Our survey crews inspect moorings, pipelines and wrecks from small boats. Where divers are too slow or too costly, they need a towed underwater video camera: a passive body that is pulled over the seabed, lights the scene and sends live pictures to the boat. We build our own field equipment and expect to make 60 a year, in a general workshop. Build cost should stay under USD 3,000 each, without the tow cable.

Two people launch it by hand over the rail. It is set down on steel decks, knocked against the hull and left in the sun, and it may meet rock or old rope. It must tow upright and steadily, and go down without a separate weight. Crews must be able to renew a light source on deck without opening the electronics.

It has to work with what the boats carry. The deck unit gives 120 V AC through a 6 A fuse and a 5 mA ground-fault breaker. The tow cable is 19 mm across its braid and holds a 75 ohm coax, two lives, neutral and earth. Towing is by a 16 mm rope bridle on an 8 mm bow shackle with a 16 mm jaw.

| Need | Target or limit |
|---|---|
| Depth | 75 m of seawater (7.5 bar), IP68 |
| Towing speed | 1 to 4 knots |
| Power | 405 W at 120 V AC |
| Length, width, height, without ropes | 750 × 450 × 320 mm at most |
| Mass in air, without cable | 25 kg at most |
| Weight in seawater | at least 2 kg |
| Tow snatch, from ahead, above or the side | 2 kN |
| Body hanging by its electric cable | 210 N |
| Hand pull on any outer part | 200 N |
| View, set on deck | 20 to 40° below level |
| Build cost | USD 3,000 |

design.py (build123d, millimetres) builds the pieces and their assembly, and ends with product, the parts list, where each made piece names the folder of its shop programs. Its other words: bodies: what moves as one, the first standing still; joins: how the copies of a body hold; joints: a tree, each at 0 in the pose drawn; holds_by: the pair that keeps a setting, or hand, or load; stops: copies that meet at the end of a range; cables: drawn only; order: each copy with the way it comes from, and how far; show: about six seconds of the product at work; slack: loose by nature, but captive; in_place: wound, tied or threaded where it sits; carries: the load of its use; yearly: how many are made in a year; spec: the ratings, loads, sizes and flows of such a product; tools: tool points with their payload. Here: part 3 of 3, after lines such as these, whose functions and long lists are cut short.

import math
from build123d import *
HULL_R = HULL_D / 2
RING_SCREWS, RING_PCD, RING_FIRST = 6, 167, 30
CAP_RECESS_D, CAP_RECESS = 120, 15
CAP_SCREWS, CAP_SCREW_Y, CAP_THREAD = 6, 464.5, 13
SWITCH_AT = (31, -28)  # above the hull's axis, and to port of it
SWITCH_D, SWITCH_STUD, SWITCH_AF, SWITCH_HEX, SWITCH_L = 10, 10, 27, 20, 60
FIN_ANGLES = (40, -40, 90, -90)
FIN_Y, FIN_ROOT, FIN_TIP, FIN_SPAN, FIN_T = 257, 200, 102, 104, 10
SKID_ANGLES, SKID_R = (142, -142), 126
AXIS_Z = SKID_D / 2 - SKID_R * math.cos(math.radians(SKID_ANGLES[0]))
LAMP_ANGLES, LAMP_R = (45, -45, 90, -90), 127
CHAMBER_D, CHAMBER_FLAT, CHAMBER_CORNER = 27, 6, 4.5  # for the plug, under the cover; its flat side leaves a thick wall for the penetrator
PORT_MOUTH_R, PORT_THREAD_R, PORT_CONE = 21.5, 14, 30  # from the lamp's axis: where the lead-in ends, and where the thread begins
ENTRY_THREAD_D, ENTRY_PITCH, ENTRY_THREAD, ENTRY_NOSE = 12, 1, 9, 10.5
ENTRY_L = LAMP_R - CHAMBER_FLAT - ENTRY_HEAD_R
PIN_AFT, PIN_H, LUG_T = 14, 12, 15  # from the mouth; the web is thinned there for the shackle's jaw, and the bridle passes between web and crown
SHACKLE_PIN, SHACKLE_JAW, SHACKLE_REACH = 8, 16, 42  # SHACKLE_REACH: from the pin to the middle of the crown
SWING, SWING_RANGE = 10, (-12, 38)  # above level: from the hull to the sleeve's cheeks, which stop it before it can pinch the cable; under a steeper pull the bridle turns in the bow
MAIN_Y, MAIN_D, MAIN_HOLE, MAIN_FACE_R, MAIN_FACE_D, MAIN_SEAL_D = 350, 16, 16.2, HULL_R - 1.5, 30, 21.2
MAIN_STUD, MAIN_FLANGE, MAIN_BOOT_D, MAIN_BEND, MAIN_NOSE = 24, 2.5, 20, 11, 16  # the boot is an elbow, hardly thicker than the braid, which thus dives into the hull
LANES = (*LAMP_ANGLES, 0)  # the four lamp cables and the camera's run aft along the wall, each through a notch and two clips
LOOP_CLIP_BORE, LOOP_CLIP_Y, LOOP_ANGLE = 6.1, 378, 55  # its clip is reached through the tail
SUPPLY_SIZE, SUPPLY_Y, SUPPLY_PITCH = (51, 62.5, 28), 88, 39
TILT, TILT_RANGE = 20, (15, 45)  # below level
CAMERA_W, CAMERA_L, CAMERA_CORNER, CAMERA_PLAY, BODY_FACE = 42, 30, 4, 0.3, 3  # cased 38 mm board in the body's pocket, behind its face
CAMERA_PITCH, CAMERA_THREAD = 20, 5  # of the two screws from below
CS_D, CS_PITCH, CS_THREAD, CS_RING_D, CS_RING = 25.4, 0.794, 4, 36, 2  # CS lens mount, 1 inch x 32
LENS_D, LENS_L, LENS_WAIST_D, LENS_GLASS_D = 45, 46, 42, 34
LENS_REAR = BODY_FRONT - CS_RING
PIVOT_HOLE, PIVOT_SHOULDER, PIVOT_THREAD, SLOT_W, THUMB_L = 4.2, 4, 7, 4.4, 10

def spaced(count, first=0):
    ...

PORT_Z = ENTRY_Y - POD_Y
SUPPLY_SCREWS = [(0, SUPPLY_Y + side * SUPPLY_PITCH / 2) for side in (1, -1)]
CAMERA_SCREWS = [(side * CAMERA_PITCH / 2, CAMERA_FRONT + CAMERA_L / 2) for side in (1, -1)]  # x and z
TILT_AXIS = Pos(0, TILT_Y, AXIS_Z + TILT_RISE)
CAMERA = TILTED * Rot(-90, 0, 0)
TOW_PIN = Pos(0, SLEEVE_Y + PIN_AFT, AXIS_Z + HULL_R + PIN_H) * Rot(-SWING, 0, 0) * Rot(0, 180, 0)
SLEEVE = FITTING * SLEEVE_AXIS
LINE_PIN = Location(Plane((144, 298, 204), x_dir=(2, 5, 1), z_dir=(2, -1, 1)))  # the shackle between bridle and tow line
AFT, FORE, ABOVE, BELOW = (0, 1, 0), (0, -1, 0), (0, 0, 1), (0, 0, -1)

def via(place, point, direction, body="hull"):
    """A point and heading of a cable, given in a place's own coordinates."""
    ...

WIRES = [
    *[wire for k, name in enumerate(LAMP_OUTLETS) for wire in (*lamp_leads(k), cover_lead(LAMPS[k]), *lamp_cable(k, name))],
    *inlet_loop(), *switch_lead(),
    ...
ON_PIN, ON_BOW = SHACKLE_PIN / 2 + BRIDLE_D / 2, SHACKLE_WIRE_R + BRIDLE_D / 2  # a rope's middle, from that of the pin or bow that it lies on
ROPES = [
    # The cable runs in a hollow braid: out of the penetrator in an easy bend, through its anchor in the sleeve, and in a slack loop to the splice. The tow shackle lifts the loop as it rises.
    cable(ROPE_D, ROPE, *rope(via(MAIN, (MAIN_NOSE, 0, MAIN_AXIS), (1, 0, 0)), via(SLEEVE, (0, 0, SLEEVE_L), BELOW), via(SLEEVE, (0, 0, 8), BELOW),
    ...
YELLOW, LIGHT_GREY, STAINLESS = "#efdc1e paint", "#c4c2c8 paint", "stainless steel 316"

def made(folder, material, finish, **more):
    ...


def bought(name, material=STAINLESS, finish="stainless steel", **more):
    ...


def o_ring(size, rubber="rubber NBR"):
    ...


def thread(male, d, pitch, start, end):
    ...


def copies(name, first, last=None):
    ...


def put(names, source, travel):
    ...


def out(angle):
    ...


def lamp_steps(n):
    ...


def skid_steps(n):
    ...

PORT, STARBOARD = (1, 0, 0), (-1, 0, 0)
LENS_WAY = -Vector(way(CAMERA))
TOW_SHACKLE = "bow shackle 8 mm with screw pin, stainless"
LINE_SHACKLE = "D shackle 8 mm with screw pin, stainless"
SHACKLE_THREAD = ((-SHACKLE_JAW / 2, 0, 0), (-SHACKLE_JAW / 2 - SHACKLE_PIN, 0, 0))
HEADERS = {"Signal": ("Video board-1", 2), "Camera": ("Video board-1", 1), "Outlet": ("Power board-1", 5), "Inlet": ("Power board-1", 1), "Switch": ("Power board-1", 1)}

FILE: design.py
product = {
    "name": "Towed underwater video camera",
    "yearly": 60,
    "pieces": {
        "Hull tube": made("hull_tube", "PVC", YELLOW, inside="dark grey plastic"),
        "Dome seat": made("dome_seat", "PVC", YELLOW),
        "Dome ring": made("dome_ring", "PVC", YELLOW),
        "Rear cap": made("rear_cap", "PVC", YELLOW, threads=[thread(False, SWITCH_D, 1, (*SWITCH_AT, CAP_RECESS), (*SWITCH_AT, CAP_RECESS + SWITCH_STUD))]),
        "Fin": made("fin", "PVC", YELLOW),
        "Tow fitting": made("tow_fitting", "PVC", YELLOW),
        "Tow bush": made("tow_bush", STAINLESS, "stainless steel"),
        "Saddle washer": made("saddle_washer", "PVC", "dark grey plastic"),
        "Lamp washer": made("lamp_washer", "PVC", "dark grey plastic"),
        "Leg": made("leg", "PVC", YELLOW),
        "Skid tube": made("skid_tube", "PVC", "black plastic"),
        "Skid cap": made("skid_cap", "PVC", "black plastic"),
        "Ballast bar": made("ballast_bar", "mild steel S235", "zinc steel"),
        "Lamp penetrator": made("lamp_penetrator", STAINLESS, "stainless steel", threads=[thread(True, ENTRY_THREAD_D, ENTRY_PITCH, (0, 0, ENTRY_L - ENTRY_THREAD), (0, 0, ENTRY_L))]),
        "Lamp mount": made("lamp_mount", "PVC", YELLOW),
        "Lamp pod": made("lamp_pod", "PVC", YELLOW),
        "Glass holder": made("glass_holder", "aluminium 6061-T6", "black anodised aluminium"),
        "Reflector": made("reflector", "aluminium 5052-H32", "white paint"),
        "Lamp base": made("lamp_base", "aluminium 6061-T6", "black anodised aluminium",
                          threads=[thread(False, ENTRY_THREAD_D, ENTRY_PITCH, (-PORT_THREAD_R, 0, PORT_Z), (-CHAMBER_FLAT, 0, PORT_Z))]),
        "Lamp cover": made("lamp_cover", "aluminium 6061-T6", "black anodised aluminium"),
        "Tray": made("tray", "aluminium 5052-H32", "black anodised aluminium"),
        "Bulkhead": made("bulkhead", "PVC", "black plastic"),
        "Tray seat": made("tray_seat", "PVC", "black plastic"),
        "Camera arm": made("camera_arm", "aluminium 5052-H32", "black anodised aluminium"),
        "Camera body": made("camera_body", "aluminium 6061-T6", LIGHT_GREY),
        "Video board": made("video_board", "FR4", "green"),
        "Power board": made("power_board", "FR4", "green"),
        "Dome": bought("flanged optical dome port, 6 inch, blown from cast acrylic, 152 x 6, 15 bar", "acrylic", "clear", grams=300),
        "Camera": bought("low-light colour camera 12 V 2 W, cased 38 mm board, CS mount, composite video", "aluminium", LIGHT_GREY, grams=80,
                         threads=[thread(False, CS_D, CS_PITCH, (0, 0, LENS_REAR), (0, 0, LENS_REAR + CS_THREAD + 1)),
                                  *[thread(False, 2.5, 0.45, (x, CAMERA_W / 2, z), (x, CAMERA_W / 2 - CAMERA_THREAD, z)) for x, z in CAMERA_SCREWS]]),
        "Lens": bought("wide-angle varifocal lens 2.8 to 8 mm F1.0, CS mount, barrel 45 x 46", "glass", "black plastic", grams=75,
                       threads=[thread(True, CS_D, CS_PITCH, (0, 0, LENS_REAR), (0, 0, LENS_REAR + CS_THREAD))]),
        "Camera supply": bought("switch-mode supply in a metal case, 100 to 240 V AC in, 12 V 15 W out", "aluminium", "aluminium", grams=130,
                                threads=[thread(False, 3, 0.5, (x, y - SUPPLY_Y, 0), (x, y - SUPPLY_Y, 4)) for x, y in SUPPLY_SCREWS]),
        "Bulb": bought("halogen capsule bulb 120 V 100 W, GY6.35", "glass", "chrome", grams=4),
        "Lamp socket": bought("ceramic lamp holder GY6.35, 250 V 4 A, with PTFE leads", "ceramic", "white", grams=7),
        "Lamp glass": bought("flanged borosilicate lamp cover 18 x 46, its flange ground flat", "glass", "clear", grams=11),
        "Lamp header": bought("keyed round header 8 mm, 3 solid pins moulded in, 250 V 4 A, 20 bar", "PBT-GF30 V0", "black plastic", grams=1),
        "Lamp plug": bought("keyed round crimp plug 8 mm, 3 poles, 250 V 4 A", "PBT-GF30 V0", "black plastic", grams=0.7),
        "Earth tag": bought("solder tag M3, tail bent up 90 deg", "brass, tinned", "tinned", grams=0.105),
        "Cover tag": bought("solder tag M3, straight", "brass, tinned", "tinned", grams=0.105),
        "Tag washer": bought("serrated lock washer M3, DIN 6798 A, 3.2 x 6 x 0.4", grams=0.05),
        "Penetrator potting": bought("epoxy potting compound", "resin", "black plastic", grams=1),
        "Cable anchor": bought("polyurethane potting compound", "resin", "black plastic", grams=15),
        "Cable clip": bought("self-adhesive cable clip for 3 to 5 mm", "PA6", "white plastic", grams=0.7),
        "Loop clip": bought("self-adhesive cable clip for 5 to 7 mm", "PA6", "white plastic", grams=0.9),
        "Main penetrator": bought("right-angle cable penetrator M16 x 1.5 with a dowel lug, 30 bar, moulded on the tow cable, its stud on the earth core", STAINLESS, "#d8c628 plastic", grams=90,
                                  threads=[thread(True, MAIN_D, 1.5, (0, 0, -10), (0, 0, -MAIN_STUD))]),
        "Tow shackle": bought(TOW_SHACKLE, grams=46, threads=[thread(False, SHACKLE_PIN, 1.25, *SHACKLE_THREAD)]),
        "Tow shackle pin": bought(TOW_SHACKLE, grams=18, threads=[thread(True, SHACKLE_PIN, 1.25, *SHACKLE_THREAD)]),
        "Line shackle": bought(LINE_SHACKLE, grams=46, threads=[thread(False, SHACKLE_PIN, 1.25, *SHACKLE_THREAD)]),
        "Line shackle pin": bought(LINE_SHACKLE, grams=18, threads=[thread(True, SHACKLE_PIN, 1.25, *SHACKLE_THREAD)]),
        "Ballast potting": bought("polyurethane potting compound", "resin", "black plastic", grams=660),
        "Desiccant": bought("silica gel cartridge 25 x 70", "PP", "white plastic", grams=28),
        "Desiccant clip": bought("nylon loop clamp for 25 mm, M5 screw", "PA6", "black plastic", grams=2.3),
        "Signal header": bought("keyed board header XH, 2 poles, 3 A", "PA6", "white plastic", grams=0.3),
        "Signal plug": bought("keyed crimp plug XH, 2 poles, 3 A", "PA6", "white plastic", grams=0.3),
        "Camera header": bought("keyed board header XH, 3 poles, 3 A", "PA6", "white plastic", grams=0.4),
        "Camera plug": bought("keyed crimp plug XH, 3 poles, 3 A", "PA6", "white plastic", grams=0.4),
        "Outlet header": bought("keyed board header 5.08 mm, 3 poles, 250 V 12 A", "PA6 V0", "green plastic", grams=1.4),
        "Outlet plug": bought("keyed terminal plug 5.08 mm, 3 poles, 250 V 12 A", "PA6 V0", "green plastic", grams=5),
        "Inlet header": bought("keyed board header 5.08 mm, 4 poles, 250 V 12 A", "PA6 V0", "green plastic", grams=1.8),
        "Inlet plug": bought("keyed terminal plug 5.08 mm, 4 poles, 250 V 12 A", "PA6 V0", "green plastic", grams=6.5),
        "Switch header": bought("keyed board header 5.08 mm, 2 poles, 250 V 12 A", "PA6 V0", "green plastic", grams=1),
        "Switch plug": bought("keyed terminal plug 5.08 mm, 2 poles, 250 V 12 A", "PA6 V0", "green plastic", grams=3.5),
        "Pressure switch": bought("diaphragm pressure switch M10 x 1, closes at 0.3 bar, 30 bar proof, 250 V, 5 A lamp load, with lead", grams=85,
                                  threads=[thread(True, SWITCH_D, 1, (0, 0, 0), (0, 0, -SWITCH_STUD))]),
        "Switch seal": bought("bonded seal M10, 10.7 x 16 x 1.5, stainless and nitrile", grams=1.2),
        "Earth terminal": bought("crimp ring lug for an M4 stud, 1.5 mm2", "copper", "tin", grams=0.6),
        "Test plug": bought("ISO7045 M6x16"),
        "Test plug seal": bought("bonded seal M6, 6.7 x 11 x 1, stainless and nitrile, 400 bar", grams=0.4),
        "Thumb screw": bought("knurled thumb screw M4 x 10, low, head 16 x 3.5", finish="blackened steel", grams=6, threads=[thread(True, 4, 0.7, (0, 0, 0), (0, 0, -THUMB_L))]),
        "Pivot screw": bought("shoulder screw 4 x 4, M3", finish="blackened steel", grams=1.5, threads=[thread(True, 3, 0.5, (0, 0, -PIVOT_SHOULDER), (0, 0, -PIVOT_SHOULDER - PIVOT_THREAD))]),
        "Dome O-ring": o_ring("146x3.5"), "Cap O-ring": o_ring("143x3.5"), "Main O-ring": o_ring("16x2"), "Penetrator O-ring": o_ring("11.5x1.5"),
        "Glass O-ring": o_ring("21x1.5", "rubber FKM"), "Cushion ring": o_ring("19x2", "rubber FKM"), "Base O-ring": o_ring("30x2"),
        "Ring screw": bought("ISO4762 M3x16", finish="blackened steel"), "Cap screw": bought("ISO10642 M4x20"), "Skid screw": bought("ISO4762 M5x50"),
        "Reflector screw": bought("ISO4762 M2.5x6"), "Socket screw": bought("ISO4762 M2.5x10"), "Base screw": bought("ISO10642 M3x12"),
        "Holder screw": bought("ISO4762 M2.5x16"), "Tag screw": bought("ISO4762 M3x5"),
        "Tray screw": bought("ISO4762 M4x16"), "Board screw": bought("ISO4762 M3x8"), "Supply screw": bought("ISO4762 M3x5"), "Clip screw": bought("ISO4762 M5x12"),
        "Arm screw": bought("ISO4762 M3x8"), "Camera screw": bought("ISO4762 M2.5x10"),
        "Tray washer": bought("ISO7089 M4"), "Earth washer": bought("ISO7089 M4"), "Friction washer": bought("NYLON M4", "PA6", "black plastic"),
        "Main nut": bought("ISO4035 M16x1.5"),
        "Earth nut": bought("ISO10511 M4"), "Earth stud": bought("STUD M4x12"), "Standoff": bought("STANDOFF M3x8"),

        "Tray nut": bought("CLINCH M4"), "Leg dowel": bought("ISO2338 4x10"), "Fin dowel": bought("ISO2338 4x10"), "Fitting dowel": bought("ISO2338 4x10"), "Main dowel": bought("ISO2338 4x10"),
    },
    "bodies": {
        "hull": ["Hull tube-1"],
        "camera": ["Camera body-1", "Camera-1", "Lens-1", *copies("Camera screw", 2), *copies("Friction washer", 4), *copies("Pivot screw", 2), *copies("Thumb screw", 2)],
        "shackle": ["Tow shackle-1", "Tow shackle pin-1"],
        "line shackle": ["Line shackle-1", "Line shackle pin-1"],
    },
    "joins": [
        # PVC is joined with solvent cement; fins and tow fitting are hot-gas welded round their feet as well, and the seam is dressed flush. The cemented saddles take a knock on a skid, and its screws clamp them.
        *[[name, "Hull tube-1", "glue"] for name in ["Dome seat-1", "Bulkhead-1", "Tray seat-1", "Tow fitting-1", *copies("Fin", 4), *copies("Leg", 4), *copies("Lamp mount", 4), *copies("Cable clip", 10), "Loop clip-1"]],
        *[[name, "Hull tube-1", "weld"] for name in ["Tow fitting-1", *copies("Fin", 4)]],
        ["Cable anchor-1", "Tow fitting-1", "glue"],
        *[[f"Lamp pod-{n}", f"Lamp mount-{n}", "glue"] for n in range(1, 5)],
        *[[f"{name}-{n}", f"Lamp penetrator-{n}", "glue"] for n in range(1, 5) for name in ("Lamp header", "Penetrator potting")],
        *[[f"Leg-{n}", f"Skid tube-{(n + 1) // 2}", "glue"] for n in range(1, 5)],
        *[[f"Skid cap-{n}", f"Skid tube-{(n + 1) // 2}", "glue"] for n in range(1, 5)],
        *[[f"Ballast potting-{n}", f"{name}-{n}", "glue"] for n in (1, 2) for name in ("Skid tube", "Ballast bar")],
        ["Tow bush-1", "Tow fitting-1", "press"],
        *[[f"Bulb-{n}", f"Lamp socket-{n}", "press"] for n in range(1, 5)],  # the holder's contact springs grip the pins
        *[[name, "Tray-1", "press"] for name in ["Earth stud-1", *copies("Tray nut", 2), *copies("Standoff", 8)]],  # these clinch into the sheet
        *[[name, board, "solder"] for kind, (board, count) in HEADERS.items() for name in copies(f"{kind} header", count)],
        *[[f"{kind} plug-{n}", f"{kind} header-{n}", "press"] for kind, (_, count) in HEADERS.items() for n in range(1, count + 1)],  # contact springs and a latch hold each plug
        *[[f"Lamp plug-{n}", f"Lamp header-{n}", "press"] for n in range(1, 5)],  # likewise
        ["Desiccant clip-1", "Desiccant-1", "clamp"],
    ],
    "joints": [
        {"name": "camera tilt", "type": "hinge", "on": "hull", "moves": "camera", "at": list(TILT_AXIS.position), "axis": [1, 0, 0],
         "range": [TILT_RANGE[0] - TILT, TILT_RANGE[1] - TILT], "holds_by": ["Thumb screw-1", "Camera arm-1"]},
        {"name": "shackle swing", "type": "hinge", "on": "hull", "moves": "shackle", "at": list(TOW_PIN.position), "axis": [-1, 0, 0], "range": [angle - SWING for angle in SWING_RANGE], "holds_by": "load"},
        # The line shackle hangs free between two ropes
        {"name": "line shackle swing", "type": "ball", "on": "hull", "moves": "line shackle", "at": via(LINE_PIN, (0, -ON_PIN, 0), BELOW)[1], "axis": list(-Plane(LINE_PIN).y_dir), "range": [-20, 20], "slack": True},
    ],
    "stops": [{"joint": "camera tilt", "at": angle - TILT, "between": ["Thumb screw-1", "Camera arm-1"]} for angle in TILT_RANGE]
    + [{"joint": "shackle swing", "at": SWING_RANGE[1] - SWING, "between": ["Tow shackle-1", "Tow fitting-1"]}],
    # Supply, from the deck box with its two-pole switch, 6 A fuse and 5 mA ground-fault breaker, which is the stop:
    #   120 V AC 3.3 A, lamps:  tow cable, power board J1.3, J7 and the pressure switch, fuses F2 to F5, pole 1 of J2 to J5, lamp cable, header and plug, 100 W bulb
    #   120 V AC 0.1 A, camera: tow cable, J1.4, fuse F6, J6.1, terminal L of the camera supply
    #   neutral:                tow cable, J1.2, pole 2 of J2 to J6, bulbs and terminal N
    #   earth:                  tow cable, J1.1, pole 3 of J2 to J5 to the tag in each lamp base and on to its cover's, and J6.3 to the tray's stud and the supply
    #   12 V DC 0.2 A:          camera supply, video board J1, fuse, line driver, J2, camera
    #   video, 1 V on 75 ohms:  camera, J2, line driver, J3, coax in the tow cable
    "cables": WIRES + ROPES,
    "order": [
        {"put": ["Hull tube-1"]}, put("Bulkhead-1", FORE, 80), put("Tray seat-1", AFT, 65), put("Dome seat-1", FORE, 20),
        *[put(names, out(a), 15) for n, a in enumerate(FIN_ANGLES, 1) for names in (copies("Fin dowel", 2 * n - 1, 2 * n), f"Fin-{n}")],
        put(copies("Fitting dowel", 2), ABOVE, 10), put("Tow fitting-1", ABOVE, 15), put("Tow bush-1", PORT, 25),  # a screw clamp presses the bush in once the weld is cold
        *[put(copies(name, 2 * n - 1, 2 * n), out(a), 25) for n, a in enumerate(SKID_ANGLES, 1) for name in ("Leg dowel", "Leg")],
        # Mount and pod are cemented while a setting bolt and plug, in place of penetrator and base, hold them in line with the hull's port.
        *[put(f"{name}-{n}", out(a), 35) for name in ("Lamp mount", "Lamp pod") for n, a in enumerate(LAMP_ANGLES, 1)],
        *[step for n in (1, 2) for step in skid_steps(n)],
        *[step for n in range(1, 5) for step in lamp_steps(n)],
        *[{"put": copies("Cable clip", 2 * n - 1, 2 * n), "path": [list(Vector(out(a)) * -10), [0, 330, 0]]} for n, a in enumerate(LANES, 1)],
        {"put": ["Loop clip-1"], "path": [list(Vector(out(LOOP_ANGLE)) * -10), [0, 120, 0]]},
        # The tow cable is drawn through the sleeve from the rear before the splice is made, and potted in it once the penetrator is fast.
        put("Main dowel-1", ABOVE, 10), put("Main O-ring-1", ABOVE, 10), put("Main penetrator-1", ABOVE, 35),
        *[{"put": [name], "path": [[0, 0, -25], [0, 160, 0]]} for name in ("Saddle washer-1", "Main nut-1")],
        {"put": ["Cable anchor-1"], "in_place": "poured"},
        {"group": "camera", "steps": [{"put": ["Camera body-1"]}, put("Camera-1", -LENS_WAY, 40), put(copies("Camera screw", 2), Plane(CAMERA).y_dir, 12), put("Lens-1", LENS_WAY, 10)]},
        {"group": "camera mount", "steps": [
            {"put": ["@camera"]}, put(copies("Friction washer", 4)[::2], PORT, 5), put(copies("Friction washer", 4)[1::2], STARBOARD, 5), put("Camera arm-1", PORT, 10), put("Camera arm-2", STARBOARD, 10),
            put(["Pivot screw-1", "Thumb screw-1"], PORT, 15), put(["Pivot screw-2", "Thumb screw-2"], STARBOARD, 15)]},
        put("@camera mount", FORE, 100), put(copies("Arm screw", 4), FORE, 110),  # all five cables now go through their notches and into the clips
        *[{"group": board, "steps": [{"put": [board + "-1"]}, put([name for kind, (on, count) in HEADERS.items() if on == board + "-1" for name in copies(f"{kind} header", count)], ABOVE, 10)]}
          for board in ("Video board", "Power board")],
        {"group": "chassis", "steps": [
            {"put": ["Tray-1"]}, put([*copies("Standoff", 8), "Earth stud-1"], BELOW, 20), put(copies("Tray nut", 2), AFT, 6),
            put("Camera supply-1", ABOVE, 10), put(copies("Supply screw", 2), BELOW, 10), put("@Video board", ABOVE, 15), put("@Power board", ABOVE, 15), put(copies("Board screw", 8), ABOVE, 15),
            *[put(name, ABOVE, 15) for name in ("Earth washer-1", "Earth terminal-1", "Earth terminal-2", "Earth nut-1")], put(["Outlet plug-5", "Signal plug-1"], ABOVE, 15)]},
        {"put": ["@chassis"], "path": [[0, 300, 0], [0, 0, 22], [0, 80, 0]]},  # its front end is lifted over the seat; it then slides on low in the hull, under all leads
        put(copies("Tray washer", 2), FORE, 95), put(copies("Tray screw", 2), FORE, 110), put(copies("Tray washer", 3, 4), AFT, 55), put(copies("Tray screw", 3, 4), AFT, 70),
        # The hull's leads are plugged in through the open tail, with the tray at home; the fuses are reached the same way.
        # The inlet plug is wired behind the tail, on its service loop, which then goes into its clip. The switch plug goes on with the rear cap held behind the tail.
        *[{"put": [name], "path": [[0, 0, 24], [0, 180, 0]]} for name in ("Camera plug-1", "Signal plug-2", *copies("Outlet plug", 4), "Inlet plug-1", "Switch plug-1")],
        {"group": "desiccant", "steps": [{"put": ["Desiccant clip-1"]}, put("Desiccant-1", PORT, 50)]},
        {"group": "rear cap", "steps": [{"put": ["Rear cap-1"]}, put(copies("Cap O-ring", 2), FORE, 20), put("Switch seal-1", FORE, 20), put("Pressure switch-1", FORE, 20), put("@desiccant", FORE, 20), put("Clip screw-1", FORE, 30)]},
        put("@rear cap", AFT, 55), *[put(f"Cap screw-{n}", out(a), 25) for n, a in enumerate(spaced(CAP_SCREWS), 1)],
        put("Dome O-ring-1", FORE, 30), put("Dome-1", FORE, 30), put("Dome ring-1", FORE, 95), put(copies("Ring screw", RING_SCREWS), FORE, 20),
        put("Test plug seal-1", AFT, 12), put("Test plug-1", AFT, 28),
        {"put": ["Tow shackle-1"], "path": [[0, -PIN_AFT - SHACKLE_PIN - 4, 0], [0, 0, 50]]}, {"put": ["Tow shackle pin-1"], "path": [[-SHACKLE_JAW - 2 * SHACKLE_PIN - 0.5, 0, 0], [-5, 20, 20]]},
        put("Line shackle-1", PORT, 20), put("Line shackle pin-1", Plane(LINE_PIN).x_dir, 35),
    ],
    "show": [
        {"move": {"camera tilt": -5}, "seconds": 0.6}, {"move": {"camera tilt": 25}, "seconds": 1.2},
        {"light": True, "seconds": 0.7},
        {"move": {"shackle swing": 27, "line shackle swing.tilt": 15}, "seconds": 2},
        {"move": {"shackle swing": 15, "line shackle swing.tilt": 0, "camera tilt": 0}, "seconds": 1.5},
    ],
    "tools": [{"on": "Lens-1", "at": list((CAMERA * Pos(0, 0, LENS_REAR - LENS_L + 1)).position), "payload_kg": 0}],
    "carries": [{"on": ["Tow shackle-1"], "newtons": 500, "way": [0, -1, 1]}],
    "spec": {
        "grams": 20800,
        "size": [376, 642, None], "volts": 120, "watts": 405, "ip": 68,
        "loads": [{"in": "Hull tube-1", "bar": 7.5},  # 75 m of water, which presses from outside
                  {"on": "Fin-3", "newtons": 200, "way": list(BELOW), "at": [HULL_R + FIN_SPAN - 10, FIN_Y + FIN_ROOT - FIN_TIP / 2, AXIS_Z]},  # a hand on a fin's tip
                  {"on": "Tow bush-1", "newtons": 2000, "way": list(ABOVE)}, {"on": "Tow bush-1", "newtons": 2000, "way": list(PORT)},  # a snatch on recovery, a snag
                  {"on": "Tow fitting-1", "newtons": 210, "way": list(ABOVE), "at": list(SLEEVE.position)}],  # the body hangs on its slack loop
    },
}
